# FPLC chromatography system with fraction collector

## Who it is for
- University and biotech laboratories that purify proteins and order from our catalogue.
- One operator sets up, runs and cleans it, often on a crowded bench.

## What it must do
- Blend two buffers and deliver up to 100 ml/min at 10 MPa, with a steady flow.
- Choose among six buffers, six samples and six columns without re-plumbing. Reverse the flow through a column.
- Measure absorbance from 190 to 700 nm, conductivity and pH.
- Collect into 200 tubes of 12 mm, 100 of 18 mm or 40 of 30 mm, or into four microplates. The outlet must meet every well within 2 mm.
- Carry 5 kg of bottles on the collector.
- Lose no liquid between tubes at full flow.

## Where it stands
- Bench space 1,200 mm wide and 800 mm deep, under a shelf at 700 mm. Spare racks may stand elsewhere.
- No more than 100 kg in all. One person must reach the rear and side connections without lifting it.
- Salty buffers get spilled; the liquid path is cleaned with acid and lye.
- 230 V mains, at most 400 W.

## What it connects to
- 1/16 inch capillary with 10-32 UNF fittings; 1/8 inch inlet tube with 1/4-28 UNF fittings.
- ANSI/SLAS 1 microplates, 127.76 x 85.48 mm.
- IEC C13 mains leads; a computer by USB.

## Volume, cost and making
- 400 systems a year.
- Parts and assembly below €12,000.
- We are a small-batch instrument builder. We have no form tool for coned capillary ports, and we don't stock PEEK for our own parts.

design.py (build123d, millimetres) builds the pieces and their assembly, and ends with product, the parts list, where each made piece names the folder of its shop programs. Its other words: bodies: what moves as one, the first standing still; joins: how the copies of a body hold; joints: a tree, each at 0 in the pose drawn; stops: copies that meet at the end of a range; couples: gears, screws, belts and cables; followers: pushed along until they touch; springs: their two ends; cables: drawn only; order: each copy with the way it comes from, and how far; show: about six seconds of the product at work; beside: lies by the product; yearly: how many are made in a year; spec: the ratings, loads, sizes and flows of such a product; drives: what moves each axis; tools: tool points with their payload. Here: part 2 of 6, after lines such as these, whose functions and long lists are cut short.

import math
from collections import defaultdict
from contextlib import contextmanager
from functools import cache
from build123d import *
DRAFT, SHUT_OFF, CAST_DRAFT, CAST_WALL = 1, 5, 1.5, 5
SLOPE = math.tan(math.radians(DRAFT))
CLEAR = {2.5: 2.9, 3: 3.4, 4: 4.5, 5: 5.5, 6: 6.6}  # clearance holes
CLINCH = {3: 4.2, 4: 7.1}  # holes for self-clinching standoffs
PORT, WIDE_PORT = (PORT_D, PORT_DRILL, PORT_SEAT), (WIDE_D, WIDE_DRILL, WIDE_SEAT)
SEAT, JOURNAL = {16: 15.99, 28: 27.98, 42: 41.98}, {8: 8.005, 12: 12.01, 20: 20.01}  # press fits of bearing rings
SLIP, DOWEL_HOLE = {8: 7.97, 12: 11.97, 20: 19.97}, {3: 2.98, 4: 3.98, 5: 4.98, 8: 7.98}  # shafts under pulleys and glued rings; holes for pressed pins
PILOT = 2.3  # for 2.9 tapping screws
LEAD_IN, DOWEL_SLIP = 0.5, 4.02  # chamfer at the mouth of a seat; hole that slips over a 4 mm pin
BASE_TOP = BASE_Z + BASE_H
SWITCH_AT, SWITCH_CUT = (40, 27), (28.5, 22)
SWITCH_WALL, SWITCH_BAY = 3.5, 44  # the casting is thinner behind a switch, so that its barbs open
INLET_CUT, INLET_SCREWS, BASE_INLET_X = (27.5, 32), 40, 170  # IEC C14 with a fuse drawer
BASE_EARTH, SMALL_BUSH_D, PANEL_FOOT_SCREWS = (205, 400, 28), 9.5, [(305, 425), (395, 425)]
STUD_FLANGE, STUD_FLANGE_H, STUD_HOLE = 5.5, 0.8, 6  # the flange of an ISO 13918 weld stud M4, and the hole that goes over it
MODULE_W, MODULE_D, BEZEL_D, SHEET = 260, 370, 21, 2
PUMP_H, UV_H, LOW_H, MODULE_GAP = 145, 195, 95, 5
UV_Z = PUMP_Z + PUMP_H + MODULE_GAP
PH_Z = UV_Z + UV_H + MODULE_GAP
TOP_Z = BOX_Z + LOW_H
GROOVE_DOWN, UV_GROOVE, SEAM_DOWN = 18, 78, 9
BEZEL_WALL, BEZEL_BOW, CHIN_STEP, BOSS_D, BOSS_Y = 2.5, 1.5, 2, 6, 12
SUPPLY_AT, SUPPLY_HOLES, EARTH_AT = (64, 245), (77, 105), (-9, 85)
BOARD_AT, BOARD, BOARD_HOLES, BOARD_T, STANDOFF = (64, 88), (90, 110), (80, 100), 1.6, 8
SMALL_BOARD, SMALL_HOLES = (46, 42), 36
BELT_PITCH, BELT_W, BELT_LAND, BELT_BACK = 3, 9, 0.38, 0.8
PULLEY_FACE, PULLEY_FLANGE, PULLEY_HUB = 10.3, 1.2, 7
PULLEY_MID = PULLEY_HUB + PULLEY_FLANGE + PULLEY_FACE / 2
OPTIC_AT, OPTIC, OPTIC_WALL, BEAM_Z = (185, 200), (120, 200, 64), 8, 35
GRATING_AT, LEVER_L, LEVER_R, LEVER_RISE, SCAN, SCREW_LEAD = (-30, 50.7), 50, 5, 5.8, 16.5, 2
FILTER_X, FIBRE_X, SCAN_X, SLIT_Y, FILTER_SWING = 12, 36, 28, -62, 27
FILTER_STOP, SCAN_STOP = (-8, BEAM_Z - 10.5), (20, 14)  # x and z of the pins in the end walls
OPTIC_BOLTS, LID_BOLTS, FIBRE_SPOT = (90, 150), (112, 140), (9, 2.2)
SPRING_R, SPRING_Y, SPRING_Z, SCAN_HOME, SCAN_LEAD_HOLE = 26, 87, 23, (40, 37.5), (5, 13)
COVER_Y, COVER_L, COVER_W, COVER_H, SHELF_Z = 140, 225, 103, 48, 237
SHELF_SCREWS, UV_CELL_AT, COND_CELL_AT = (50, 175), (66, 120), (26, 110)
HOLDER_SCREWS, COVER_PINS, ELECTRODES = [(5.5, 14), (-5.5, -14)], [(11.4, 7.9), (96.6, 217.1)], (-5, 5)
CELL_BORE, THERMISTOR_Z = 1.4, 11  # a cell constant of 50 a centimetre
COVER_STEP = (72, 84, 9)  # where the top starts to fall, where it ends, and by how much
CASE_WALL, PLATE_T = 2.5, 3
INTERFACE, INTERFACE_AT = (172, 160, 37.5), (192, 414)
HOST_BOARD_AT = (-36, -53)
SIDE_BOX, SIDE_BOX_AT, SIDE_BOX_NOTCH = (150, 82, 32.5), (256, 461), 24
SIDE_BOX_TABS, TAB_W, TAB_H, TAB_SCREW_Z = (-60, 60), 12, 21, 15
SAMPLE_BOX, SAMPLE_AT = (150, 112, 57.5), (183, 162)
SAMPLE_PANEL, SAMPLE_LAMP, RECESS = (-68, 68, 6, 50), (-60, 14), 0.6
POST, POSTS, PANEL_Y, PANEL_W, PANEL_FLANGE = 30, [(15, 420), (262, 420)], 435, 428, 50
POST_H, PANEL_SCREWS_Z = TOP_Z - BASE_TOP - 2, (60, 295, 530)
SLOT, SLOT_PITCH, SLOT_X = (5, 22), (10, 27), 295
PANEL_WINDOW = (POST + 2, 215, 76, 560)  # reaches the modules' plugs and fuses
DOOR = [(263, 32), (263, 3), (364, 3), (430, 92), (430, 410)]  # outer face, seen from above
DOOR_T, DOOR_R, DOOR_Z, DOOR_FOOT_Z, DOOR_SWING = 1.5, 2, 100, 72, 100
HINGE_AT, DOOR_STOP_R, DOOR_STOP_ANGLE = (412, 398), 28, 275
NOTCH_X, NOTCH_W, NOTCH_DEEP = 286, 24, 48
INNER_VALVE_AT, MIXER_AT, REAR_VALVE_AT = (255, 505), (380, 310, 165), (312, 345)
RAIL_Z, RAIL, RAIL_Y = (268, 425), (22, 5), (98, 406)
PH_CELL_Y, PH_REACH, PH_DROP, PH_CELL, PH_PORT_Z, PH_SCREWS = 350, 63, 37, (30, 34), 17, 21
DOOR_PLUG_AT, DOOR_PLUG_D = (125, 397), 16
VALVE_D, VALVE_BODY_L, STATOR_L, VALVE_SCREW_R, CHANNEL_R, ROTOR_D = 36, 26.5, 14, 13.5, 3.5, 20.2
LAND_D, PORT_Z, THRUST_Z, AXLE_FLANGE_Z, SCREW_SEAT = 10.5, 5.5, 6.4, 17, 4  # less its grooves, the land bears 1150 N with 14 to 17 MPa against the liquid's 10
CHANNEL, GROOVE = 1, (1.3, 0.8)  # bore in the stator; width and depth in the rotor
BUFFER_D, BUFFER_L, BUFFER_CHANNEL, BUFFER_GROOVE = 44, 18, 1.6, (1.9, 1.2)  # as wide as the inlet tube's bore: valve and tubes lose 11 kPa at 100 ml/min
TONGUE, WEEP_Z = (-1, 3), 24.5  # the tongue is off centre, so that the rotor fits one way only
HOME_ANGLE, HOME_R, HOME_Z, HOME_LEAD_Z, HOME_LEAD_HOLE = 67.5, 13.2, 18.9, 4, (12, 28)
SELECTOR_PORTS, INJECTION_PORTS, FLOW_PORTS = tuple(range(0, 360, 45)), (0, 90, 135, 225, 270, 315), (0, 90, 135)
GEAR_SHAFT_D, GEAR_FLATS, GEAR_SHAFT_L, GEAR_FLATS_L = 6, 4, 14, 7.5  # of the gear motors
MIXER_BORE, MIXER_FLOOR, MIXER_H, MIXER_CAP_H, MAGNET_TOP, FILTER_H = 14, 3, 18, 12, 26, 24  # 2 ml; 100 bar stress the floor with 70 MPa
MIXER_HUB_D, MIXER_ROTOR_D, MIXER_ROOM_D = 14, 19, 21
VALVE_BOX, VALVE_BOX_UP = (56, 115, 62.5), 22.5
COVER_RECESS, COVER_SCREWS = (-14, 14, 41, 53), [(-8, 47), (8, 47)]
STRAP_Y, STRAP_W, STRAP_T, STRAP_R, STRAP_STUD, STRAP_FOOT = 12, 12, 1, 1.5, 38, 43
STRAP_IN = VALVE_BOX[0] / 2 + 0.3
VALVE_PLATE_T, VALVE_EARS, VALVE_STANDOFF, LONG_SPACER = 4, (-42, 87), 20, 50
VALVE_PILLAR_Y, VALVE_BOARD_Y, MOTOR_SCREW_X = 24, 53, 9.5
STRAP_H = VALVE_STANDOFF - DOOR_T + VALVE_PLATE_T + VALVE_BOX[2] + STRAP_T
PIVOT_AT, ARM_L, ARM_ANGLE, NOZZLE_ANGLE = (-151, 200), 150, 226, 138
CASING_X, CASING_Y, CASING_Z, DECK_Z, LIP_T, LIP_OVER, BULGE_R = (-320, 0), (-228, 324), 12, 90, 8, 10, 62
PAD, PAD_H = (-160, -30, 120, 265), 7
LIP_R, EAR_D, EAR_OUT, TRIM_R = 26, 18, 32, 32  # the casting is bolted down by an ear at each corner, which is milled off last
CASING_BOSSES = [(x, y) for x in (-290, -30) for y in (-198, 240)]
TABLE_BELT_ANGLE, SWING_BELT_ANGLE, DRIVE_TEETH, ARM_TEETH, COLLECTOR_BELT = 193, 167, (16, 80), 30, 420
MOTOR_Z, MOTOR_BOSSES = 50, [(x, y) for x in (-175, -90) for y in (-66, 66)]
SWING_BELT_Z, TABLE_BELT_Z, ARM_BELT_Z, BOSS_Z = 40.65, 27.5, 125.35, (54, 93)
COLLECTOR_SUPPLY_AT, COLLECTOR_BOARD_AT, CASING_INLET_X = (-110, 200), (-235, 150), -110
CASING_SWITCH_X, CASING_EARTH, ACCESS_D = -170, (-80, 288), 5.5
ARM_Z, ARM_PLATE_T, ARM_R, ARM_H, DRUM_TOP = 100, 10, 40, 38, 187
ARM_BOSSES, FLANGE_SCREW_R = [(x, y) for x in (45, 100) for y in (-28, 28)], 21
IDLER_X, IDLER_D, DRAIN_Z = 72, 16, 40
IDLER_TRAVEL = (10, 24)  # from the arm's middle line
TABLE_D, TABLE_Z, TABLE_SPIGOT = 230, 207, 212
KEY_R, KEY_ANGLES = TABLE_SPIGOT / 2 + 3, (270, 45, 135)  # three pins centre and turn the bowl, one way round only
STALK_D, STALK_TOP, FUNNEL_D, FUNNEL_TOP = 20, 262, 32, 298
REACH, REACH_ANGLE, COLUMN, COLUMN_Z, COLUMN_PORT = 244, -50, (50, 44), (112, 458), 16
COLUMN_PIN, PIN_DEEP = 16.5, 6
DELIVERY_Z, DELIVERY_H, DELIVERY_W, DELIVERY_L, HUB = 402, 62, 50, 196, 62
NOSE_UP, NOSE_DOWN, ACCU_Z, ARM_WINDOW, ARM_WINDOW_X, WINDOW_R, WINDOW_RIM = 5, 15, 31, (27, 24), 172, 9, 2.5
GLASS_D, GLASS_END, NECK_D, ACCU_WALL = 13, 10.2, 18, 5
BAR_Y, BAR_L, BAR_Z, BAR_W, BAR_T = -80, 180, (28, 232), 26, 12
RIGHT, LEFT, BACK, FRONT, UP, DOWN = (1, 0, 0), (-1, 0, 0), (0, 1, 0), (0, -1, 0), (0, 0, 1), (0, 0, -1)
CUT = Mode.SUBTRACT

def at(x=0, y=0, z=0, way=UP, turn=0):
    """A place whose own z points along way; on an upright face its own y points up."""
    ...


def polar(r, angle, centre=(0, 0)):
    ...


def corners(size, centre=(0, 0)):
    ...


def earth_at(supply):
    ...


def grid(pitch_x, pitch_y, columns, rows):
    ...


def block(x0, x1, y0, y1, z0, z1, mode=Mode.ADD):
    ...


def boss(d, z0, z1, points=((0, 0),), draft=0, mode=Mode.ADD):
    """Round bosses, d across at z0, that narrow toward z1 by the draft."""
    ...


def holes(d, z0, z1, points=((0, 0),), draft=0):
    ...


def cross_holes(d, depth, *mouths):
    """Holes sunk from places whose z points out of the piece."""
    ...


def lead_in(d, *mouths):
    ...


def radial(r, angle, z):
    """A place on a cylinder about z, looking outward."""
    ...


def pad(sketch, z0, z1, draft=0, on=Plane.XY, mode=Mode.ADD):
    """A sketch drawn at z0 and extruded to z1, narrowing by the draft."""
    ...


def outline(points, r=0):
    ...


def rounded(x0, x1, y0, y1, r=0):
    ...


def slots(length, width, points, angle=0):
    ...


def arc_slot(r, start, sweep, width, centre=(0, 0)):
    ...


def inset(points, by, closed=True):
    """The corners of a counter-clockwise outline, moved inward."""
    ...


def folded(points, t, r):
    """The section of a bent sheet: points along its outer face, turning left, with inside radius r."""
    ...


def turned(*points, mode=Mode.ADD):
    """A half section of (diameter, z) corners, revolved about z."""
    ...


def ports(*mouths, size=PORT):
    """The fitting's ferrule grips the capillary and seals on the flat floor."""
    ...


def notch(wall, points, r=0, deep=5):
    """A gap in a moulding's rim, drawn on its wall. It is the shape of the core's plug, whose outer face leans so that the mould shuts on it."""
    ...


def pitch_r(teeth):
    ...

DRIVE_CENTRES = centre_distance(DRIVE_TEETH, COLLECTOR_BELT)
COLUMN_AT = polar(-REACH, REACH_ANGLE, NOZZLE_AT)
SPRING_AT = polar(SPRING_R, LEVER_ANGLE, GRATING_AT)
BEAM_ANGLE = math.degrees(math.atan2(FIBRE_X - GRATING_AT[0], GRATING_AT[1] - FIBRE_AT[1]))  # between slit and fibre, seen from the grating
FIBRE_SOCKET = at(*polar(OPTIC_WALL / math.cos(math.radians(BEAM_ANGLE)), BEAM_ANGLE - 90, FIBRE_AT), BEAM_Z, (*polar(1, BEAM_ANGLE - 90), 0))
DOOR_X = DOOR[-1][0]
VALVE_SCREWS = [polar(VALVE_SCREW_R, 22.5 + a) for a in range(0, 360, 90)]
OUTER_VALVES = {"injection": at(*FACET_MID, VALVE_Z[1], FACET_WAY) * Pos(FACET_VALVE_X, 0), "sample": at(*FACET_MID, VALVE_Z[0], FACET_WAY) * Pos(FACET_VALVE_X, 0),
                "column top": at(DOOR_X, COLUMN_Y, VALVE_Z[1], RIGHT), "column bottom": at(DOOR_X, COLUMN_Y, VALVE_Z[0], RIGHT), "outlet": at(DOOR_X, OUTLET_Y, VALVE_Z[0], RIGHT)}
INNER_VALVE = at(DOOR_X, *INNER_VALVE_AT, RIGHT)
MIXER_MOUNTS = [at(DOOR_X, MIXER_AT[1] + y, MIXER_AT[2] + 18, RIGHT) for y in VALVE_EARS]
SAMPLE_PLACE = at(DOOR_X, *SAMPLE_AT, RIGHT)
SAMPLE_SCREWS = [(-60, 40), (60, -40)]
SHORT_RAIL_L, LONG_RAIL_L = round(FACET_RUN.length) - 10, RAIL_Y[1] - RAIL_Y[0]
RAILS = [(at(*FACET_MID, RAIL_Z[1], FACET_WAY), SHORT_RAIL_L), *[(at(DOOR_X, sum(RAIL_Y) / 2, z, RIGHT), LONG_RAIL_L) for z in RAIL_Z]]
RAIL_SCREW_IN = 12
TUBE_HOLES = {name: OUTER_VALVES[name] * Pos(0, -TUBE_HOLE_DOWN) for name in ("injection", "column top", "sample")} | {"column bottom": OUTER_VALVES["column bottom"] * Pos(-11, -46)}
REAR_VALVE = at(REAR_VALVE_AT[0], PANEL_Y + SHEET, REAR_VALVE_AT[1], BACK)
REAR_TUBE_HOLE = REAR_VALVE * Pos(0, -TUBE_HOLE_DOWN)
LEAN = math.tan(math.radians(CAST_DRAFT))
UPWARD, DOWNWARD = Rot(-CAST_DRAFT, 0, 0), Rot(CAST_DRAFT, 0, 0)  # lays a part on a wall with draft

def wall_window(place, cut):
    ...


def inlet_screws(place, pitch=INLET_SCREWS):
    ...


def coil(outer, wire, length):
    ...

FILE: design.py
# ======== Monochromator

def make_optical_housing():
    (w, l, h), t = OPTIC, OPTIC_WALL
    with BuildPart() as housing:
        block(-w / 2, w / 2, -l / 2, l / 2, 0, h)
        pad(rounded(t - w / 2, w / 2 - t, t - l / 2, l / 2 - t, 8.5), t, h, mode=CUT)
        holes(3, h - 8, h, corners(LID_BOLTS))
        holes(4, 0, t, corners(OPTIC_BOLTS))
        holes(5, 0, t, [GRATING_AT])
        holes(3, 0, t, [(GRATING_AT[0], SLIT_Y + 8), SCAN_HOME])
        holes(DOWEL_HOLE[3], 0, t, [(SPRING_AT[0], SPRING_Y)])
        cross_holes(DOWEL_HOLE[3], t, at(FILTER_STOP[0], -l / 2, FILTER_STOP[1], FRONT), at(SCAN_STOP[0], l / 2, SCAN_STOP[1], BACK))
        cross_holes(12.7, t, at(GRATING_AT[0], -l / 2, BEAM_Z, FRONT))
        cross_holes(3, t, *[at(GRATING_AT[0], -l / 2, BEAM_Z + s, FRONT) for s in (-23, 23)])
        cross_holes(6, t + 5, FIBRE_SOCKET * Pos(0, 0, 2))  # looks at the grating
        cross_holes(FIBRE_SPOT[0], FIBRE_SPOT[1] + 5, FIBRE_SOCKET * Pos(0, 0, 5))  # a spot face, square to it
        cross_holes(2.9, t, at(SCAN_LEAD_HOLE[0], -l / 2, SCAN_LEAD_HOLE[1], FRONT))
        for motor in (at(FILTER_X, -l / 2, BEAM_Z, FRONT), at(SCAN_X, l / 2, BEAM_Z, BACK)):
            cross_holes(22.2, t, motor)
            cross_holes(2.5, t, motor * Pos(11.5, 11.5), motor * Pos(-11.5, -11.5))
    return housing.part


def make_optical_lid():
    with BuildPart() as lid:
        pad(rounded(-OPTIC[0] / 2, OPTIC[0] / 2, -OPTIC[1] / 2, OPTIC[1] / 2, 2), 0, SHEET)
        holes(CLEAR[3], 0, SHEET, corners(LID_BOLTS))
    return lid.part


def make_grating_lever():
    with BuildSketch() as plan:
        add(slots(LEVER_L + 2 * LEVER_R, 2 * LEVER_R, [(LEVER_L / 2, 0)]))
        add(outline([(-13, -LEVER_R), (10, -LEVER_R), (10, 0), (22, 0), (7, 15), (-13, 15)], 2))
        fillet([v for v in plan.vertices() if abs(v.Y - LEVER_R) < 0.01 and v.X < LEVER_L - 1], 7)
    with BuildPart() as lever:
        pad(plan.sketch, 0, 10)
        pad(Rot(0, 0, BEAM_ANGLE / 2) * rounded(-8, 8, 6, 12, 2), 10, 39)  # the grating's seat
        holes(6, 0, 10)
        holes(DOWEL_HOLE[3], 0, 10, [(SPRING_R, 0)])
    return lever.part


def make_grating_pivot():
    with BuildPart() as pivot:
        turned((0, -7), (4, -7), (5, -6.5), (5, -2), (3.8, -1.4), (3.8, 0), (5.96, 0), (5.96, 10.6), (10, 10.6), (10, 13.1), (9, 13.6), (0, 13.6))
        block(-5, 5, -0.75, 0.75, 12.1, 13.6, CUT)
    return pivot.part


SLIDER_MAGNET = (SCAN_X - SCAN_HOME[0], OPTIC_WALL + 4.5 - BEAM_Z)


def make_scan_slider():
    """Rides on the housing's floor and pushes the lever's round end."""
    with BuildPart() as slider:
        pad(rounded(-18, 16, OPTIC_WALL - BEAM_Z + 0.05, 10, 2), 0, 12)
        holes(9.95, 0, 12)
        holes(4.93, 0, 2, [SLIDER_MAGNET])
    return slider.part


LEVER_SPRING_L = round(SPRING_Y - SPRING_AT[1] - 3, 1)


def make_lever_spring():
    return coil(4.5, 0.5, LEVER_SPRING_L)


def make_filter_arm():
    with BuildPart() as arm:
        reach = FILTER_X - GRATING_AT[0]
        pad(slots(reach + 18, 18, [(-reach / 2, 0)]), 0, 6)
        holes(5, 0, 6)
        holes(12.6, 0, 6, [(-reach, 0)])
        cross_holes(3, 9, at(0, 9, 3, BACK))
    return arm.part


def make_slit():
    with BuildPart() as slit:
        pad(folded([(0, 40), (0, 0), (14, 0)], 0.5, 0.5), -10, 10, on=Plane.YZ)
        block(-0.4, 0.4, -1, 1, BEAM_Z - OPTIC_WALL - 3, BEAM_Z - OPTIC_WALL + 3, CUT)
        holes(CLEAR[3], 0, 0.5, [(0, 8)])
    return slit.part


# ======== Cells and boxes

def cell_screws():
    return [(UV_CELL_AT[0] + x, UV_CELL_AT[1] + y) for x, y in HOLDER_SCREWS] + [COND_CELL_AT]


def make_cell_shelf():
    top = UV_Z + UV_GROOVE - SHELF_Z
    with BuildPart() as shelf:
        pad(folded([(0, top + 6), (0, 0), (COVER_W + 2, 0)], 1.5, 1.5), -COVER_L, 0, on=Plane.XZ)
        pad(outline([(COVER_W - 32, -1), (COVER_W + 3, -1), (COVER_W + 3, 34)]), 0, 1.5, mode=CUT)
        cross_holes(CLEAR[3], 1.5, *[at(1.5, y, top, RIGHT) for y in SHELF_SCREWS])
        holes(CLEAR[3], 0, 1.5, cell_screws() + COVER_PINS)
        holes(14, 0, 1.5, [UV_CELL_AT, (COND_CELL_AT[0], 190)])
    return shelf.part


@cache
def cover_form(by=0):
    """High beside the module, with a lower shelf along its outer edge."""
    plan, (start, end, fall) = [(0, 0), (COVER_W - 36, 0), (COVER_W - 2, 34), (COVER_W - 2, COVER_L), (0, COVER_L)], COVER_STEP
    side = [(-20, -20), (COVER_W + 20, -20), (COVER_W + 20, COVER_H - fall), (end, COVER_H - fall), (start, COVER_H), (-20, COVER_H)]
    with BuildPart() as form:
        pad(outline(inset(plan, by), 12 - by), -0.01 * bool(by), COVER_H + 1, 2)
        pad(outline(inset(side, by), 10), 1, -COVER_L - 1, on=Plane.XZ, mode=Mode.INTERSECT)
        top = [edge for face in form.faces() if face.normal_at().Z > 0.3 for edge in face.edges()]
        fillet([edge for edge in top if top.count(edge) == 1], 5 - by)
    return form.part


def cover_notches():
    return [notch(at(way=FRONT), [(52, -6), (86, -6), (72, 28), (61, 28)], 4, 24),
            notch(at(COVER_W - 2, 147, 0, RIGHT), [(-16, -6), (16, -6), (13, 26), (-13, 26)], 4, 6),
            notch(at(64, COVER_L, 0, BACK), [(-14, -1), (14, -1), (12, 18), (-12, 18)], deep=6)]  # the last is for fibres and leads


def make_cell_cover():
    with BuildPart() as cover:
        add(cover_form())
        add(cover_form(CASE_WALL), mode=CUT)
        add(cover_notches(), mode=CUT)
    return cover.part


def make_cell_holder():
    with BuildPart() as holder:
        pad(outline([(-6, -26), (6, -26), (14, -12), (14, 12), (6, 26), (-6, 26), (-14, 12), (-14, -12)], 3), 0, 20)
        holes(16.1, 0, 20)
        holes(3, 0, 8, HOLDER_SCREWS)
        cross_holes(3, 7, at(14, 0, 10, RIGHT))
        cross_holes(2.4, 19, at(0, -26, 10, FRONT), at(0, 26, 10, BACK))  # for the light guides
    return holder.part


def make_conductivity_cell():
    with BuildPart() as cell:
        turned((CELL_BORE, -25), (12, -25), (12, -20), (28, -14), (28, 14), (12, 20), (12, 25), (CELL_BORE, 25))
        ports(at(z=25), at(z=-25, way=DOWN))
        cross_holes(3, 8, at(0, -14, 0, FRONT))
        cross_holes(3, 9, *[at(0, 14, z, BACK) for z in (*ELECTRODES, THERMISTOR_Z)])  # two electrodes reach the bore, and a thermistor stops short of it
        cross_holes(2.5, 14, *[at(0, 14, z, BACK) for z in ELECTRODES])
    return cell.part


@cache
def case_form(size, by=0):
    w, h, depth = size
    with BuildPart() as form:
        pad(rounded(by - w / 2, w / 2 - by, by - h / 2, h / 2 - by, 5 - by), -0.01 * bool(by), depth - by, DRAFT)
        fillet(form.edges().group_by(Axis.Z)[-1], 3.5 - by)
    return form.part


def case_skin(size, recess=None):
    with BuildPart() as skin:
        add(case_form(size))
        if recess:
            pad(rounded(*recess, 2), size[2], size[2] - RECESS, 10, mode=CUT)
    return skin.part


def case_notch(wall, width=16, high=10):
    foot = width / 2 + high / 10
    return notch(wall, [(-foot, -1), (foot, -1), (width / 2, high), (-width / 2, high)])


def case(size, screws, notches, recess=None):
    """A moulded cover with notches for its cables, screwed to spacers."""
    with BuildPart() as cover:
        add(case_skin(size, recess))
        add(case_form(size, CASE_WALL), mode=CUT)
        if screws:
            holes(CLEAR[4], size[2] - CASE_WALL - 1, size[2], screws)
        add(notches, mode=CUT)
    return cover.part


def pillars(size):
    return grid(size[0] - 24, 0, 2, 1)


def case_plate(size, mounts, d, standoffs, on_wall=True):
    with BuildPart() as plate:
        pad(rounded(-size[0] / 2, size[0] / 2, -size[1] / 2, size[1] / 2, 5), 0, PLATE_T)
        holes(CLEAR[4], 0, PLATE_T, pillars(size))
        holes(CLEAR[d], 0, PLATE_T, mounts)
        holes(CLINCH[3], 0, PLATE_T, standoffs)
        if on_wall:
            with Locations(*[at(x, y, 0, DOWN) for x, y in pillars(size)]):
                CounterSinkHole(CLEAR[4] / 2, 4.5, PLATE_T, 90)
    return plate.part


INTERFACE_MOUNTS = [(x, UV_Z + UV_H - GROOVE_DOWN - INTERFACE_AT[1]) for x in (-65, 65)]
SIDE_BOX_MOUNTS = [(x, PH_Z + LOW_H - GROOVE_DOWN - SIDE_BOX_AT[1]) for x in (-40, 40)]
TAB_Y = SIDE_BOX[1] / 2 - CASE_WALL + PLATE_T * SLOPE  # a tab leans as the cover's wall does
SIDE_BOX_SCREWS = [at(x, TAB_Y + CASE_WALL - TAB_SCREW_Z * SLOPE, TAB_SCREW_Z, (0, 1, SLOPE)) for x in SIDE_BOX_TABS]


def make_interface_plate():
    return case_plate(INTERFACE, INTERFACE_MOUNTS, 3, [(HOST_BOARD_AT[0] + x, HOST_BOARD_AT[1]) for x, _ in grid(SMALL_HOLES, 0, 2, 1)])


def interface_notches():
    edge = -INTERFACE[1] / 2
    return [case_notch(at(0, edge, 0, FRONT)), case_notch(at(HOST_BOARD_AT[0], edge, 0, FRONT), high=20)]  # for the bus cable, and for the computer's USB type B plug


def make_interface_cover():
    return case(INTERFACE, pillars(INTERFACE), interface_notches())


def make_side_box_plate():
    """Two tabs take the screws in the top of the cover"""
    w, h, _ = SIDE_BOX
    with BuildPart() as plate:
        pad(rounded(-w / 2, w / 2, -h / 2, h / 2, 4), 0, PLATE_T)
        for x in SIDE_BOX_TABS:
            block(x - TAB_W / 2 - PLATE_T, x + TAB_W / 2 + PLATE_T, TAB_Y - 3 * PLATE_T, h, 0, PLATE_T, CUT)
            pad(folded([(TAB_Y - 4 * PLATE_T, 0), (TAB_Y, 0), (TAB_Y - TAB_H * SLOPE, TAB_H)], PLATE_T, PLATE_T), x - TAB_W / 2, x + TAB_W / 2, on=Plane.YZ)
        cross_holes(3, CASE_WALL + PLATE_T + 1, *SIDE_BOX_SCREWS)
        holes(CLEAR[3], 0, PLATE_T, SIDE_BOX_MOUNTS)
        holes(CLINCH[3], 0, PLATE_T, grid(SMALL_HOLES, 0, 2, 1))
    return plate.part


def side_box_notches():
    return [case_notch(at(SIDE_BOX_NOTCH, -SIDE_BOX[1] / 2, 0, FRONT))]


def side_box_shell():
    return case(SIDE_BOX, [], side_box_notches())


def make_side_box_cover():
    with BuildPart() as cover:
        add(side_box_shell())
        cross_holes(CLEAR[3], CASE_WALL + 2, *[Pos(0, 0, -PLATE_T) * screw * Pos(0, 0, 1) for screw in SIDE_BOX_SCREWS])
    return cover.part


SAMPLE_PUMP_SCREWS = [(30, -6), (30, 46)]
SAMPLE_PUMP_PORTS = [at(84.5, 1, 20, FRONT), at(84.5, 39, 20, BACK)]


def make_sample_pump_plate():
    return case_plate(SAMPLE_BOX, SAMPLE_SCREWS + SAMPLE_PUMP_SCREWS, 4, [(x - 20, -20) for x, _ in grid(SMALL_HOLES, 0, 2, 1)], on_wall=False)


def sample_notches():
    return [case_notch(at(0, -SAMPLE_BOX[1] / 2, 0, FRONT)), case_notch(at(SAMPLE_BOX[0] / 2, 20, 0, RIGHT), 24, 32)]  # for the cables, and for the pump's neck


def make_sample_pump_cover():
    with BuildPart() as cover:
        add(case(SAMPLE_BOX, pillars(SAMPLE_BOX), sample_notches(), SAMPLE_PANEL))
        holes(3.1, SAMPLE_BOX[2] - CASE_WALL - 1, SAMPLE_BOX[2], [SAMPLE_LAMP])
    return cover.part


# ======== Rotary valve. Its origin is where the axle's axis meets the plate's face, z toward the head

def make_valve_plate():
    with BuildPart() as plate:
        pad(rounded(-VALVE_BOX[0] / 2, VALVE_BOX[0] / 2, VALVE_EARS[0] - 7, VALVE_EARS[1] + 7, 5), -VALVE_PLATE_T, 0)
        holes(12.2, -VALVE_PLATE_T, 0)
        holes(3, -VALVE_PLATE_T, 0, VALVE_SCREWS)
        holes(CLEAR[4], -VALVE_PLATE_T, 0, [(0, y) for y in (*VALVE_EARS, VALVE_PILLAR_Y)] + [HOME_LEAD_HOLE])
        holes(CLINCH[3], -VALVE_PLATE_T, 0, [(x, VALVE_BOARD_Y) for x, _ in grid(SMALL_HOLES, 0, 2, 1)])
        with Locations(*motor_screws()):
            CounterSinkHole(CLEAR[3] / 2, 3.4, VALVE_PLATE_T, 90)
    return plate.part


def motor_screws():
    return [polar(MOTOR_SCREW_X, a) for a in (67.5, 247.5)]


def valve_notches():
    return [case_notch(at(0, -VALVE_BOX[1] / 2, 0, FRONT), 22)]


def make_valve_cover():
    top = VALVE_BOX[2]
    with BuildPart() as cover:
        add(case(VALVE_BOX, [(0, VALVE_PILLAR_Y - VALVE_BOX_UP)], valve_notches(), COVER_RECESS))
        boss(BOSS_D, top - CASE_WALL, top - 11, COVER_SCREWS, 0.6)
        holes(PILOT + 0.2, top - 11, top, COVER_SCREWS, 0.6)
    return cover.part


def make_valve_strap():
    """Goes round a valve's box, and stands with both feet on the door."""
    leg = STRAP_IN + STRAP_T
    with BuildPart() as strap:
        for run in ([(leg, STRAP_H / 2), (leg, STRAP_H), (0, STRAP_H)], [(STRAP_IN, STRAP_H / 2), (STRAP_IN, 0), (STRAP_FOOT, 0)]):
            pad(folded(run, STRAP_T, STRAP_R), -STRAP_W / 2, STRAP_W / 2, on=Plane.XZ)
        holes(STUD_HOLE, 0, STRAP_T, [(STRAP_STUD, 0)])
        mirror(about=Plane.YZ)
    return strap.part


def make_valve_body():
    with BuildPart() as body:
        turned((12.5, 0), (VALVE_D - 1, 0), (VALVE_D, 0.5), (VALVE_D, VALVE_BODY_L), (22, VALVE_BODY_L), (22, WEEP_Z), (20.4, WEEP_Z - 0.8), (20.4, THRUST_Z), (12.5, THRUST_Z))
        holes(CLEAR[3], 0, VALVE_BODY_L, VALVE_SCREWS)
        cross_holes(2, 9, radial(VALVE_D / 2, 270, WEEP_Z))  # what passes the land drips out here, clear of the springs
        holes(4.1, 0, HOME_Z + 2, [polar(HOME_R, HOME_ANGLE)])  # the home sensor's dry pocket, and the way of its wires, which are potted in with it
        cross_holes(3, VALVE_D / 2 - HOME_R, radial(VALVE_D / 2, HOME_ANGLE, HOME_LEAD_Z))
    return body.part


def make_valve_axle():
    """Slotted below for the motor's flats, and above for the rotor's tongue; a magnet in its flange marks port 1"""
    with BuildPart() as axle:
        turned((0, 4), (9, 4), (9.95, 4.5), (9.95, AXLE_FLANGE_Z), (ROTOR_D, AXLE_FLANGE_Z), (ROTOR_D, 22.5), (0, 22.5))
        block(-6, 6, -2.05, 2.05, 4, 11.5, CUT)
        block(-11, 11, TONGUE[0] - 0.05, TONGUE[1] + 0.05, 20.8, 22.5, CUT)
        cross_holes(3.05, 2.2, radial(ROTOR_D / 2, HOME_ANGLE, HOME_Z))
    return axle.part


def rotor(spoke, arcs=(), groove=GROOVE):
    """A channel plate with a tongue below and a lapped, PTFE-coated sealing land above; each arc has its start and its sweep"""
    width, depth = groove
    with BuildPart() as plate:
        turned((0, 21), (ROTOR_D, 21), (ROTOR_D, VALVE_BODY_L - 0.5), (LAND_D, VALVE_BODY_L - 0.5), (LAND_D, VALVE_BODY_L), (0, VALVE_BODY_L))
        for flank, rim in zip(TONGUE, (-11, 11)):
            block(-11, 11, flank, rim, 21, 22.5, CUT)
        for channel in [slots(CHANNEL_R + width, width, [polar(CHANNEL_R / 2, spoke)], spoke), *[arc_slot(CHANNEL_R, *arc, width) for arc in arcs]]:
            pad(channel, VALVE_BODY_L - depth, VALVE_BODY_L, mode=CUT)
    return plate.part


def make_selector_rotor():
    """Joins the middle port to one of the eight round it."""
    return rotor(90)


def make_buffer_rotor():
    return rotor(90, groove=BUFFER_GROOVE)


def make_injection_rotor():
    """Ports: pump 0, column 90, loop 135 and 315, waste 225 and 270, sample in the middle.
    At 0 it loads the loop, and at 45 it injects: the loop leaves the waste at 19, before it meets pump and column at 26.
    At -90 the pump goes to waste, with the column and the loop shut. At -45 the sample pump feeds the column, and at 90 it goes to waste."""
    return rotor(135, [(0, 90), (270, 45)])


def make_flow_rotor():
    """Ports: inflow in the middle, column top 135, column bottom 0, cells 90. At -135 the column is reversed; on the way it is shut at both ends."""
    return rotor(135, [(0, 90), (225, 45)])


def side_port(angle, d=VALVE_D):
    return radial(d / 2, angle, PORT_Z)


def drilled(d, depth):
    with BuildPart(mode=Mode.PRIVATE) as hole:
        turned((0, 0), (0, -depth - 0.3 * d), (d, -depth), (d, 0))
    return hole.part


def stator(angles, d=VALVE_D, length=STATOR_L, channel=CHANNEL, size=PORT, past=0.6):
    """Its face at z = 0 is the seal: it is fine-turned and lapped after the channels are drilled."""
    mouths = [side_port(angle, d) for angle in angles]
    with BuildPart() as head:
        turned((channel, 0), (d, 0), (d, length - 1), (d - 2, length), (channel, length))
        holes(CLEAR[3], 0, length, VALVE_SCREWS)
        holes(6.5, STATOR_L - SCREW_SEAT, length, VALVE_SCREWS)
        with Locations(*[at(*polar(CHANNEL_R, a), 0, DOWN) for a in angles]):
            add(drilled(channel, PORT_Z + channel / 2 + 0.2), mode=CUT)
        ports(at(z=length), *mouths, size=size)
        with Locations(*mouths):
            add(drilled(channel, d / 2 - CHANNEL_R + past), mode=CUT)
    return head.part


def make_selector_stator():
    return stator(SELECTOR_PORTS)


def make_injection_stator():
    return stator(INJECTION_PORTS)


def make_flow_stator():
    return stator(FLOW_PORTS)


def make_buffer_stator():
    return stator(SELECTOR_PORTS, BUFFER_D, BUFFER_L, BUFFER_CHANNEL, WIDE_PORT, past=0.1)


GEAR_SHAFT_TOP = GEAR_SHAFT_L - VALVE_PLATE_T
MIXER_SCREW_Z = GEAR_SHAFT_TOP - GEAR_FLATS_L / 2


def make_mixer_rotor():
    """Its reamed bore centres it on the motor's shaft and stands on the shaft's end; a set screw bears on a flat"""
    with BuildPart() as spinner:
        turned((GEAR_SHAFT_D, 1), (GEAR_SHAFT_D + 2 * LEAD_IN, 1 - LEAD_IN), (MIXER_HUB_D, 1 - LEAD_IN), (MIXER_HUB_D, 19), (MIXER_ROTOR_D, 19), (MIXER_ROTOR_D, MAGNET_TOP), (0, MAGNET_TOP), (0, GEAR_SHAFT_TOP), (GEAR_SHAFT_D, GEAR_SHAFT_TOP))
        cross_holes(3, MIXER_HUB_D / 2, radial(MIXER_HUB_D / 2, 90, MIXER_SCREW_Z))
        holes(6.05, MAGNET_TOP - 3, MAGNET_TOP, grid(10, 0, 2, 1))
    return spinner.part


def make_mixer_body():
    """Goes over the rotor once that is fixed, and carries the chamber 0.5 above the magnets."""
    with BuildPart() as body:
        turned((MIXER_ROOM_D + 2 * LEAD_IN, 0), (VALVE_D - 1, 0), (VALVE_D, 0.5), (VALVE_D, VALVE_BODY_L), (MIXER_ROOM_D, VALVE_BODY_L), (MIXER_ROOM_D, LEAD_IN))
        holes(CLEAR[3], 0, VALVE_BODY_L, VALVE_SCREWS)
    return body.part


def make_mixer_chamber():
    with BuildPart() as chamber:
        turned((0, 0), (VALVE_D, 0), (VALVE_D, MIXER_H), (MIXER_BORE + 4, MIXER_H), (MIXER_BORE + 4, MIXER_H - 1.15), (MIXER_BORE, MIXER_H - 1.15), (MIXER_BORE, MIXER_FLOOR), (0, MIXER_FLOOR))
        holes(CLEAR[3], 0, MIXER_H, VALVE_SCREWS)
        ports(side_port(270))
        cross_holes(1, 12, side_port(270))
    return chamber.part


def make_mixer_cap():
    with BuildPart() as cap:
        turned((1, 0), (VALVE_D, 0), (VALVE_D, MIXER_CAP_H - 1), (VALVE_D - 2, MIXER_CAP_H), (1, MIXER_CAP_H))
        ports(at(z=MIXER_CAP_H))
        holes(CLEAR[3], 0, MIXER_CAP_H, VALVE_SCREWS)
    return cap.part


def make_mixer_bracket():
    reach = DOOR_X - VALVE_STANDOFF - MIXER_AT[0]
    with BuildPart() as bracket:
        pad(folded([(0, 26), (0, 0), (reach + 7, 0)], PLATE_T, PLATE_T), -7, 7, on=Plane.XZ)
        cross_holes(CLEAR[4], PLATE_T, at(PLATE_T, 0, 18, RIGHT))
        holes(CLEAR[4], 0, PLATE_T, [(reach, 0)])
    return bracket.part


# ======== Rear frame and door

def post_section():
    with BuildSketch(mode=Mode.PRIVATE) as section:
        RectangleRounded(POST, POST, 2)
        RectangleRounded(POST - 6, POST - 6, 1, mode=CUT)
        Rectangle(POST - 2, 2.5)
        add(rounded(-5, 5, POST / 2 - 6, POST / 2 - 1))  # takes the panel's screws
        Circle(5.5)
        Circle(2.5, mode=CUT)
    return section.sketch


def make_rear_post():
    with BuildPart() as post:
        pad(post_section(), 0, POST_H)
        holes(6, 0, 18)
        cross_holes(4, 6, *[at(0, POST / 2, z, BACK) for z in PANEL_SCREWS_Z])
    return post.part


def make_rear_panel():
    back, top = PANEL_Y + SHEET, TOP_Z + 1 + SHEET
    spots = [(SLOT_X + i * SLOT_PITCH[0], BASE_TOP + 30 + (j + i % 2 / 2) * SLOT_PITCH[1]) for i in range(10) for j in range(18)]
    spots = [(x, z) for x, z in spots if not (abs(x - REAR_VALVE_AT[0]) < 26 and -72 < z - REAR_VALVE_AT[1] < 105)]
    with BuildPart() as panel:
        pad(folded([(PANEL_Y - 18, BASE_TOP), (back, BASE_TOP), (back, top), (back - PANEL_FLANGE, top)], SHEET, SHEET), 0, PANEL_W, on=Plane.YZ)
        block(-1, SLOT_X - 10, 0, back + 1, 0, BASE_TOP + 6, CUT)
        pad(slots(SLOT[1], SLOT[0], spots, 90), -back, -PANEL_Y, on=Plane.XZ, mode=CUT)
        pad(rounded(*PANEL_WINDOW, 10), -back, -PANEL_Y, on=Plane.XZ, mode=CUT)
        cross_holes(CLEAR[4], SHEET, *[at(x, back, BASE_TOP + z, BACK) for x, _ in POSTS for z in PANEL_SCREWS_Z])
        cross_holes(BUFFER_D + 2, SHEET, REAR_VALVE)
        cross_holes(SMALL_BUSH_D, SHEET, REAR_TUBE_HOLE)
        cross_holes(CLINCH[4], SHEET, *[REAR_VALVE * Pos(0, y) for y in VALVE_EARS])
        holes(CLEAR[5], BASE_TOP, BASE_TOP + SHEET, PANEL_FOOT_SCREWS)
        holes(8.3, top - SHEET, top, [HINGE_AT])
    return panel.part


def rail_screws():
    return [place * Pos(s * (length / 2 - RAIL_SCREW_IN), 0) for place, length in RAILS for s in (-1, 1)]


def door_standoffs():
    return [place * Pos(0, y) for place in [*OUTER_VALVES.values(), INNER_VALVE] for y in VALVE_EARS] + MIXER_MOUNTS + [SAMPLE_PLACE * Pos(-x, y) for x, y in SAMPLE_SCREWS]

def make_door():
    with BuildPart() as door:
        pad(folded(DOOR, DOOR_T, DOOR_R), DOOR_Z, TOP_Z)
        pad(slots(2 * NOTCH_DEEP, NOTCH_W, [(NOTCH_X, TOP_Z)], 90), -DOOR[1][1] - DOOR_T, 0, on=Plane.XZ, mode=CUT)  # for the inlet tubing
        cross_holes(VALVE_D + 2, DOOR_T, *OUTER_VALVES.values())
        cross_holes(CLINCH[4], DOOR_T, *door_standoffs())
        cross_holes(CLEAR[3], DOOR_T, *rail_screws(), *[at(DOOR_X, PH_CELL_Y, z, RIGHT) for z in RAIL_Z])
        cross_holes(SMALL_BUSH_D, DOOR_T, *TUBE_HOLES.values())
        cross_holes(DOOR_PLUG_D, DOOR_T, at(DOOR_X, *DOOR_PLUG_AT, RIGHT))
    return door.part


def make_door_foot():
    with BuildPart() as foot:
        pad(folded(inset(DOOR, DOOR_T, closed=False), DOOR_T, DOOR_R), DOOR_FOOT_Z, DOOR_Z + 3)
    return foot.part


def make_door_top():
    inner = inset(DOOR, DOOR_T, closed=False)
    with BuildPart() as top:
        pad(outline([(NOTCH_X + NOTCH_W / 2 + 2, inner[1][1]), *inner[2:], (NOTCH_X + NOTCH_W / 2 + 2, inner[-1][1])], 2.5), -4, 0)
        holes(CLEAR[6], -4, 0, [HINGE_AT])
    return top.part


def make_door_heel():
    x, y = DOOR_X - 2 * DOOR_T, DOOR[-1][1]
    with BuildPart() as heel:
        pad(rounded(x - 58, x, y - 160, y, 3), 0, 4)
        holes(8.3, 0, 4, [HINGE_AT])
        pad(arc_slot(DOOR_STOP_R, DOOR_STOP_ANGLE - DOOR_SWING, DOOR_SWING, 8.2, HINGE_AT), 0, 4, mode=CUT)
    return heel.part


def make_hinge_pin():
    rise = DOOR_FOOT_Z - BASE_TOP
    with BuildPart() as pin:
        turned((0, -12), (7, -12), (8.01, -11), (8.01, 0), (16, 0), (16, rise), (8, rise), (8, rise + 6), (7, rise + 7), (0, rise + 7))
    return pin.part


def make_top_pin():
    with BuildPart() as pin:
        turned((0, -12), (4.8, -12), (6, -11.4), (6, -1.8), (4.6, -1.3), (4.6, 0), (8, 0), (8, 3.5), (14, 3.5), (14, 6), (12, 7), (0, 7))
        block(-7, 7, -0.75, 0.75, 5.5, 7, CUT)
    return pin.part


def rail_section():
    h, t = RAIL
    return outline([(-h / 2, 0), (h / 2, 0), (h / 2, t), (2.5, t), (2.5, t - 2), (-2.5, t - 2), (-2.5, t), (-h / 2, t)])


def door_rail(length, more=()):
    with BuildPart() as rail:
        pad(rail_section(), -length / 2, length / 2, on=Plane.YZ)
        holes(3, 0, RAIL[1], [(x, 0) for x in (RAIL_SCREW_IN - length / 2, length / 2 - RAIL_SCREW_IN, *more)])
    return rail.part


def make_short_rail():
    return door_rail(SHORT_RAIL_L)


def make_long_rail():
    return door_rail(LONG_RAIL_L, [PH_CELL_Y - sum(RAIL_Y) / 2])


def make_ph_bracket():
    with BuildPart() as bracket:
        pad(folded([(0, PH_DROP + 7), (0, 0), (PH_REACH + 16, 0)], PLATE_T, PLATE_T), -14, 14, on=Plane.XZ)
        cross_holes(CLEAR[3], PLATE_T, at(PLATE_T, 0, PH_DROP, RIGHT))
        holes(11.5, 0, PLATE_T, [(PH_REACH, 0)])
        holes(CLEAR[3], 0, PLATE_T, [(PH_REACH + x, y) for x, y in grid(PH_SCREWS, 0, 2, 1)])
    return bracket.part


PH_PORTS = [at(way=DOWN), at(0, -PH_CELL[0] / 2, PH_PORT_Z, FRONT)]


def make_ph_cell():
    """Liquid rises past the electrode's bulb and leaves at the side; the electrode screws down on an O-ring."""
    d, h = PH_CELL
    with BuildPart() as cell:
        turned((1, 0), (d, 0), (d, h), (19.8, h), (19.8, h - 1.15), (16, h - 1.15), (16, 23.5), (15, 23.5), (15, 22), (12.5, 22), (12.5, 10), (1, 10))
        ports(*PH_PORTS)
        cross_holes(1, 10, PH_PORTS[1])
        holes(3, 0, 6, grid(PH_SCREWS, 0, 2, 1))
    return cell.part


# ======== Fraction collector. Its origin lies on the bench, under the support arm's pivot

def casing_plan(by, r):
    return rounded(CASING_X[0] + by, CASING_X[1] - by, CASING_Y[0] + by, CASING_Y[1] - by, r)


BAR_SCREWS = [(BAR_Y + s * (BAR_L - BAR_W) / 2, z) for s in (-1, 1) for z in (40, 64)]


GATE_Y, GATE_W, GATE_FLAT = 80, 56, 0.7  # where the casting is fed
CASING_CORNERS = list(zip(corners((CASING_X[1] - CASING_X[0] - 2 * LIP_R, CASING_Y[1] - CASING_Y[0] - 2 * LIP_R), (sum(CASING_X) / 2, sum(CASING_Y) / 2)), (225, 135, 315, 45)))
CASING_EARS = [polar(EAR_OUT, angle, centre) for centre, angle in CASING_CORNERS]
BUTTRESS_X, BUTTRESS_W = (CASING_X[0] + 32, CASING_X[1] - 88), 56  # the two buttresses of the front
BAR_SEAT_X, BAR_PADS = CASING_X[0] + LIP_OVER, sorted({y for y, _ in BAR_SCREWS})


@cache
def casing_room(stock):
    """The sand core, with its print below the rim."""
    under, low, inner = DECK_Z - CAST_WALL, CASING_Z - stock, LIP_OVER + CAST_WALL
    with BuildPart() as room:
        pad(casing_plan(inner, 15), under, low - 20, CAST_DRAFT)
        boss(2 * (BULGE_R - inner), under, low - 20, draft=CAST_DRAFT)
        pad(rounded(PAD[0] + 6, PAD[1] - 6, PAD[2] + 6, PAD[3] - 6, 8), under, under + PAD_H, 15)
        boss(56, under, COLUMN_Z[0] - 7, [COLUMN_AT], 3)
        pad(rounded(CASING_SWITCH_X - SWITCH_BAY / 2, CASING_SWITCH_X + SWITCH_BAY / 2, CASING_Y[0] + LIP_OVER + SWITCH_WALL, CASING_Y[0] + 30, 3), DECK_Z - LIP_T, low - 20, CAST_DRAFT)
        holes(56, DECK_Z, BOSS_Z[0] - stock, draft=CAST_DRAFT)
        holes(16, DECK_Z, low, CASING_BOSSES, CAST_DRAFT)
        holes(14, DECK_Z, MOTOR_Z - stock, [*MOTOR_BOSSES, CASING_EARTH], CAST_DRAFT)
    return room.part


@cache
def casing_casting(stock):
    """A deck with an overhanging lip on a skirt; stock is left on the rim and the bosses. Its four ears stand as high as the column's boss."""
    lip, low = DECK_Z - LIP_T, CASING_Z - stock
    with BuildPart() as casing:
        pad(casing_plan(0, LIP_R), lip, DECK_Z, 8)
        for centre, angle in CASING_CORNERS:
            pad(slots(EAR_D + 6, EAR_D, [polar(EAR_OUT - 3, angle, centre)], angle), lip, COLUMN_Z[0] + stock, CAST_DRAFT)
        boss(2 * BULGE_R, lip, DECK_Z, draft=8)
        pad(casing_plan(LIP_OVER, 20), lip, low, CAST_DRAFT)
        boss(2 * (BULGE_R - LIP_OVER), lip, low, draft=CAST_DRAFT)
        pad(rounded(*PAD, 12), DECK_Z, DECK_Z + PAD_H, 15)
        boss(68, DECK_Z, COLUMN_Z[0] + stock, [COLUMN_AT], 3)
        boss(72, DECK_Z, BOSS_Z[1] + stock, draft=10)
        for x in BUTTRESS_X:
            pad(rounded(x, x + BUTTRESS_W, CASING_Y[0] + LIP_OVER - 3, CASING_Y[0] + LIP_OVER + 4, 2.5), lip, low, 1)
        for y in BAR_PADS:
            pad(rounded(BAR_SEAT_X - 3.5, BAR_SEAT_X + 4, y - 9, y + 9, 2.5), lip, low, 1)
        add(casing_room(stock), mode=CUT)
    return casing.part


def column_ports():
    return [polar(s * COLUMN_PORT, REACH_ANGLE, COLUMN_AT) for s in (-1, 1)]


CASING_INLET = at(CASING_INLET_X, CASING_Y[1] - LIP_OVER - LEAN * (DECK_Z - LIP_T - 45), 45, BACK)
CASING_CABLE_HOLE = CASING_INLET * Pos(-50, 0) * DOWNWARD
CASING_SWITCH = at(CASING_SWITCH_X, CASING_Y[0] + LIP_OVER + LEAN * (DECK_Z - LIP_T - 45), 45, FRONT)  # in front, below the turning rack
COLUMN_PINS = grid(0, 2 * COLUMN_PIN, 1, 2)


def ear_trim():
    """What is milled off the lip's corners with the ears."""
    with BuildSketch(mode=Mode.PRIVATE) as trim:
        with Locations(*CASING_EARS):
            Circle(TRIM_R)
        add(casing_plan(-0.5, TRIM_R), mode=CUT)
    return trim.sketch


def make_casing():
    with BuildPart() as casing:
        add(casing_casting(2))
        block(-400, 100, -300, 400, 0, CASING_Z, CUT)
        holes(2 * EAR_D, DECK_Z, COLUMN_Z[0] + 3, CASING_EARS)
        pad(ear_trim(), DECK_Z - LIP_T, DECK_Z, mode=CUT)
        holes(80, BOSS_Z[1], BOSS_Z[1] + 3)
        holes(58, BOSS_Z[0] - 3, BOSS_Z[0])
        holes(16, MOTOR_Z - 3, MOTOR_Z, [*MOTOR_BOSSES, CASING_EARTH])
        holes(70, COLUMN_Z[0], COLUMN_Z[0] + 3, [COLUMN_AT])
        holes(38, *BOSS_Z)
        holes(SEAT[42], BOSS_Z[0], BOSS_Z[0] + 12)  # seats of two 6004 bearings
        holes(SEAT[42], BOSS_Z[1] - 12, BOSS_Z[1])
        lead_in(SEAT[42], at(z=BOSS_Z[0], way=DOWN), at(z=BOSS_Z[1]))
        holes(4, CASING_Z, CASING_Z + 12, CASING_BOSSES)
        holes(4, MOTOR_Z, MOTOR_Z + 12, [*MOTOR_BOSSES, CASING_EARTH])
        holes(CLEAR[6], COLUMN_Z[0] - 8, COLUMN_Z[0], column_ports())
        holes(14, COLUMN_Z[0] - 8, COLUMN_Z[0], [COLUMN_AT])
        holes(DOWEL_SLIP, COLUMN_Z[0] - 8, COLUMN_Z[0], [polar(s * COLUMN_PIN, REACH_ANGLE + 90, COLUMN_AT) for s in (-1, 1)])
        cross_holes(ACCESS_D, 9, *[radial(BULGE_R - LIP_OVER, ARM_ANGLE + 90, z) for z in (BOSS_Z[0] - PULLEY_HUB / 2, TABLE_BELT_Z - PULLEY_MID + PULLEY_HUB / 2)])  # a key reaches the pulleys' set screws
        for y in BAR_PADS:
            block(BAR_SEAT_X - 5, BAR_SEAT_X, y - 10, y + 10, 0, 72, CUT)
        pad(rounded(CASING_X[0] - 20, CASING_X[0] + GATE_FLAT, GATE_Y - GATE_W / 2 - 10, GATE_Y + GATE_W / 2 + 10, 8.5), DECK_Z - LIP_T, DECK_Z, mode=CUT)
        cross_holes(5, 8, *[at(BAR_SEAT_X, y, z, LEFT) for y, z in BAR_SCREWS])
        cross_holes(SMALL_BUSH_D, 8, CASING_CABLE_HOLE)
        cross_holes(3, 6, *inlet_screws(CASING_INLET * DOWNWARD))
        wall_window(CASING_INLET, INLET_CUT)
        wall_window(CASING_SWITCH, SWITCH_CUT)
    return casing.part


HOME_X = 42  # screws of the home sensors, from the pivot


def make_casing_floor():
    with BuildPart() as floor:
        pad(casing_plan(LIP_OVER + 3, 18), 0, SHEET)
        boss(2 * (BULGE_R - LIP_OVER - 3), 0, SHEET)
        holes(CLEAR[4], 0, SHEET, CASING_BOSSES + [earth_at(COLLECTOR_SUPPLY_AT)])
        holes(CLEAR[3], 0, SHEET, corners(SUPPLY_HOLES, COLLECTOR_SUPPLY_AT))
        holes(CLINCH[3], 0, SHEET, corners(BOARD_HOLES, COLLECTOR_BOARD_AT))
        holes(CLEAR[3], 0, SHEET, [(-HOME_X, 0)])
        pad(slots(60, 4, [(-160 + x, -150) for x, _ in grid(12, 0, 12, 1)], 90), 0, SHEET, mode=CUT)
    return floor.part


def collector_motors():
    return [at(*polar(DRIVE_CENTRES, a), 0, DOWN, -a) for a in (SWING_BELT_ANGLE, TABLE_BELT_ANGLE)]


def make_motor_plate():
    with BuildPart() as plate:
        pad(outline([(-186, -76), (-80, -76), (-80, -12), (-36, -8), (-36, 8), (-80, 12), (-80, 76), (-186, 76)], 4), -2.5, 0)
        holes(CLEAR[4], -2.5, 0, MOTOR_BOSSES)
        holes(CLEAR[3], -2.5, 0, [(-HOME_X - 4, 0)])
        for motor in collector_motors():  # slots to tighten the belts
            pad(slots(25, 22.3, [(0, 0)]), 0, 2.5, on=Plane(motor), mode=CUT)
            pad(slots(6, CLEAR[3], corners((31, 31))), 0, 2.5, on=Plane(motor), mode=CUT)
    return plate.part


def flange_screws():
    return [polar(FLANGE_SCREW_R, a) for a in (60, 180, 300)]


def make_pivot_tube():
    low, top = SWING_BELT_Z - 6, ARM_Z + 4
    with BuildPart() as tube:
        turned((SEAT[16], low + LEAD_IN), (SEAT[16] + 2 * LEAD_IN, low), (19, low), (SLIP[20], low + 0.5), (SLIP[20], BOSS_Z[1] - 12.5), (JOURNAL[20], BOSS_Z[1] - 12), (JOURNAL[20], BOSS_Z[1]), (25, BOSS_Z[1]), (25, ARM_Z - 6), (54, ARM_Z - 6), (54, ARM_Z),
               (23.97, ARM_Z), (23.97, top - 0.5), (23, top), (SEAT[16] + 2 * LEAD_IN, top), (SEAT[16], top - LEAD_IN), (SEAT[16], top - 5), (13, top - 5), (13, low + 5), (SEAT[16], low + 5))
        holes(4, ARM_Z - 6, ARM_Z, flange_screws())
        block(-11, 11, 9.5, 11, BOSS_Z[0] - 7, BOSS_Z[0] - 0.5, CUT)
    return tube.part


def make_inner_shaft():
    collar, hub = ARM_Z + 4, ARM_BELT_Z - PULLEY_MID
    with BuildPart() as shaft:
        turned((0, 15), (7, 15), (SLIP[8], 15.5), (SLIP[8], collar - 5.5), (JOURNAL[8], collar - 5), (JOURNAL[8], collar), (10, collar), (10, hub), (SLIP[8], hub), (SLIP[8], hub + 19), (7, hub + 19.5), (0, hub + 19.5))
        for z in (15, hub + 0.5):
            block(-5, 5, 3.5, 5, z, z + 6.5, CUT)
    return shaft.part


def make_table_shaft():
    collar, hub = ARM_Z + ARM_PLATE_T, ARM_BELT_Z - PULLEY_MID
    with BuildPart() as shaft:
        turned((0, collar - 7.5), (11, collar - 7.5), (JOURNAL[12], collar - 7), (JOURNAL[12], collar), (16, collar), (16, hub), (SLIP[12], hub), (SLIP[12], TABLE_Z - 4.5), (11, TABLE_Z - 4), (0, TABLE_Z - 4))
        for z in (hub + 0.5, DRUM_TOP + 2):
            block(-7, 7, 5.5, 7, z, z + 6.5, CUT)
    return shaft.part


FUNNEL_AT = polar(ARM_L, NOZZLE_ANGLE - ARM_ANGLE)
IDLER_AT = (IDLER_X, pitch_r(ARM_TEETH) + BELT_BACK + IDLER_D / 2)


def make_arm_plate():
    with BuildSketch() as plan:
        add(slots(ARM_L + 2 * ARM_R, 2 * ARM_R, [(ARM_L / 2, 0)]))
        add(slots(ARM_L + 28, 28, [polar(ARM_L / 2, NOZZLE_ANGLE - ARM_ANGLE)], NOZZLE_ANGLE - ARM_ANGLE))
    with BuildPart() as plate:
        pad(plan.sketch, 0, ARM_PLATE_T)
        holes(24, 0, ARM_PLATE_T)
        holes(22, 0, ARM_PLATE_T, [(ARM_L, 0)])
        holes(SEAT[28], ARM_PLATE_T - 8, ARM_PLATE_T, [(ARM_L, 0)])  # seat of a 6001 bearing
        lead_in(SEAT[28], at(ARM_L, 0, ARM_PLATE_T))
        holes(CLEAR[4], 0, ARM_PLATE_T, flange_screws() + ARM_BOSSES)
        holes(16, 0, ARM_PLATE_T, [FUNNEL_AT])
        pad(slots(IDLER_TRAVEL[1] - IDLER_TRAVEL[0] + CLEAR[4], CLEAR[4], [(IDLER_X, sum(IDLER_TRAVEL) / 2)], 90), 0, ARM_PLATE_T, mode=CUT)  # to tighten the belt
    return plate.part


DRUM_H = DRUM_TOP - ARM_Z - ARM_PLATE_T


@cache
def arm_room(stock):
    """The sand core, with its print below the rim."""
    inside = slots(ARM_L + 2 * (ARM_R - CAST_WALL), 2 * (ARM_R - CAST_WALL), [(ARM_L / 2, 0)])
    with BuildPart() as room:
        pad(inside, -stock, ARM_H - CAST_WALL, CAST_DRAFT)
        pad(inside, -stock, -stock - 20, 3)
        boss(2 * (ARM_R - CAST_WALL) - 3, ARM_H - CAST_WALL, DRUM_H - 11, [(ARM_L, 0)], CAST_DRAFT)
        for x, y in ARM_BOSSES:
            pad(slots(22, 12, [(x, y * 1.18)], 90), ARM_H, -stock, CAST_DRAFT, mode=CUT)
    return room.part


@cache
def arm_casting(stock):
    with BuildPart() as arm:
        pad(slots(ARM_L + 2 * ARM_R, 2 * ARM_R, [(ARM_L / 2, 0)]), -stock, ARM_H, CAST_DRAFT)
        boss(2 * ARM_R - 3, ARM_H, DRUM_H + stock, [(ARM_L, 0)], CAST_DRAFT)
        boss(2 * ARM_R - 8, ARM_H, ARM_H + 2, draft=30)
        add(arm_room(stock), mode=CUT)
    return arm.part


def make_support_arm():
    with BuildPart() as arm:
        add(arm_casting(2))
        block(-50, 200, -50, 50, -3, 0, CUT)
        block(-50, 200, -50, 50, DRUM_H, DRUM_H + 3, CUT)
        holes(22, DRUM_H - 12, DRUM_H, [(ARM_L, 0)])
        holes(SEAT[28], DRUM_H - 8, DRUM_H, [(ARM_L, 0)])  # seat of a 6001 bearing
        lead_in(SEAT[28], at(ARM_L, 0, DRUM_H))
        holes(4, 0, 12, ARM_BOSSES)
    return arm.part


KEY_PINS = [polar(KEY_R, a) for a in KEY_ANGLES]


def make_turntable():
    z = DRUM_TOP - TABLE_Z
    with BuildPart() as table:
        turned((12, z + LEAD_IN), (12 + 2 * LEAD_IN, z), (16, z), (16, z + 1), (36, z + 1), (36, z + 10), (TABLE_D - 4, -8), (TABLE_D, -6), (TABLE_D, 0), (TABLE_SPIGOT, 0), (TABLE_SPIGOT, 2), (TABLE_SPIGOT - 2, 3), (12, 3))
        cross_holes(4, 13, at(0, 18, z + 5.25, BACK))
        holes(DOWEL_HOLE[4], -5, 0, KEY_PINS)
    return table.part


def make_funnel_stalk():
    """It is the funnel's drain pipe: closed below, with a hose nipple in its side."""
    top = STALK_TOP - ARM_Z - ARM_PLATE_T
    with BuildPart() as stalk:
        turned((0, -ARM_PLATE_T), (15, -ARM_PLATE_T), (16.08, 1 - ARM_PLATE_T), (16.08, 0), (STALK_D, 0), (STALK_D, top), (11, top), (11, top - 12), (10, top - 12), (10, DRAIN_Z - 4), (0, DRAIN_Z - 4))
        cross_holes(6, STALK_D / 2, at(STALK_D / 2, 0, DRAIN_Z, RIGHT))
    return stalk.part


def make_funnel():
    top = FUNNEL_TOP - STALK_TOP
    with BuildPart() as funnel:
        turned((6, -10), (10.4, -10), (11.06, -9.4), (11.06, 0), (14, 0), (14, top - 16), (FUNNEL_D, top - 1), (FUNNEL_D, top), (FUNNEL_D - 3, top), (10, top - 16), (6, top - 17.2))
    return funnel.part


def make_safety_bar():
    half, (low, top) = BAR_L / 2, BAR_Z
    with BuildPart() as bar:
        pad(outline([(-half, low), (BAR_W - half, low), (BAR_W - half, top - BAR_W), (half - BAR_W, top - BAR_W), (half - BAR_W, low), (half, low), (half, top), (-half, top)], 10), 0, BAR_T)
        holes(CLEAR[5], 0, BAR_T, [(y - BAR_Y, z) for y, z in BAR_SCREWS])
    return bar.part


def column_section():
    with BuildSketch(mode=Mode.PRIVATE) as section:
        RectangleRounded(*COLUMN, 18)
        RectangleRounded(COLUMN[0] - 6, COLUMN[1] - 6, 15, mode=CUT)
        add(slots(14, 10, grid(2 * COLUMN_PORT + 4, 0, 2, 1)))
        add(slots(10, 9, COLUMN_PINS, 90))
        with Locations(*grid(2 * COLUMN_PORT, 0, 2, 1)):
            Circle(2.5, mode=CUT)
    return section.sketch


def make_column():
    length = COLUMN_Z[1] - COLUMN_Z[0]
    with BuildPart() as column:
        pad(column_section(), 0, length)
        for z in (0, length - 18):
            holes(6, z, z + 18, grid(2 * COLUMN_PORT, 0, 2, 1))
        for z in (0, length - PIN_DEEP):
            holes(DOWEL_HOLE[4], z, z + PIN_DEEP, COLUMN_PINS)  # pins set the nozzle's place
        cross_holes(12, 13, at(0, COLUMN[1] / 2, length - 20, BACK))  # lets the leads into the arm
    return column.part


ARM_COVER_BOSS = 75
COLLAR_SEAT, COLLAR_TOP = (11, 34), ACCU_Z + 13  # the inside of the end wall is milled, for its thickness sets the gasket's squeeze
COLLAR_X, WINDOW_FLARE = DELIVERY_L - 2 - ACCU_WALL, DELIVERY_W / 2 - WINDOW_RIM - 0.5


@cache
def delivery_room():
    """The sand core, with its print below the rim."""
    w = DELIVERY_W / 2
    hub, body = rounded(4 - HUB / 2, HUB / 2 - 2, 4 - HUB / 2, HUB / 2 - 4, 9), rounded(0, DELIVERY_L - 9, 4 - w, w - 4, 4)
    with BuildPart() as room:
        for plan, top in ((hub, COLUMN_Z[1] - DELIVERY_Z), (body, DELIVERY_H - 5)):
            pad(plan, 0, top, 1)
            pad(plan, 0, -28, 2)
        pad(rounded(ARM_COVER_BOSS - 5.5, ARM_COVER_BOSS + 5.5, w - 13, w + 5, 4), DELIVERY_H, 0, 1, mode=CUT)
    return room.part
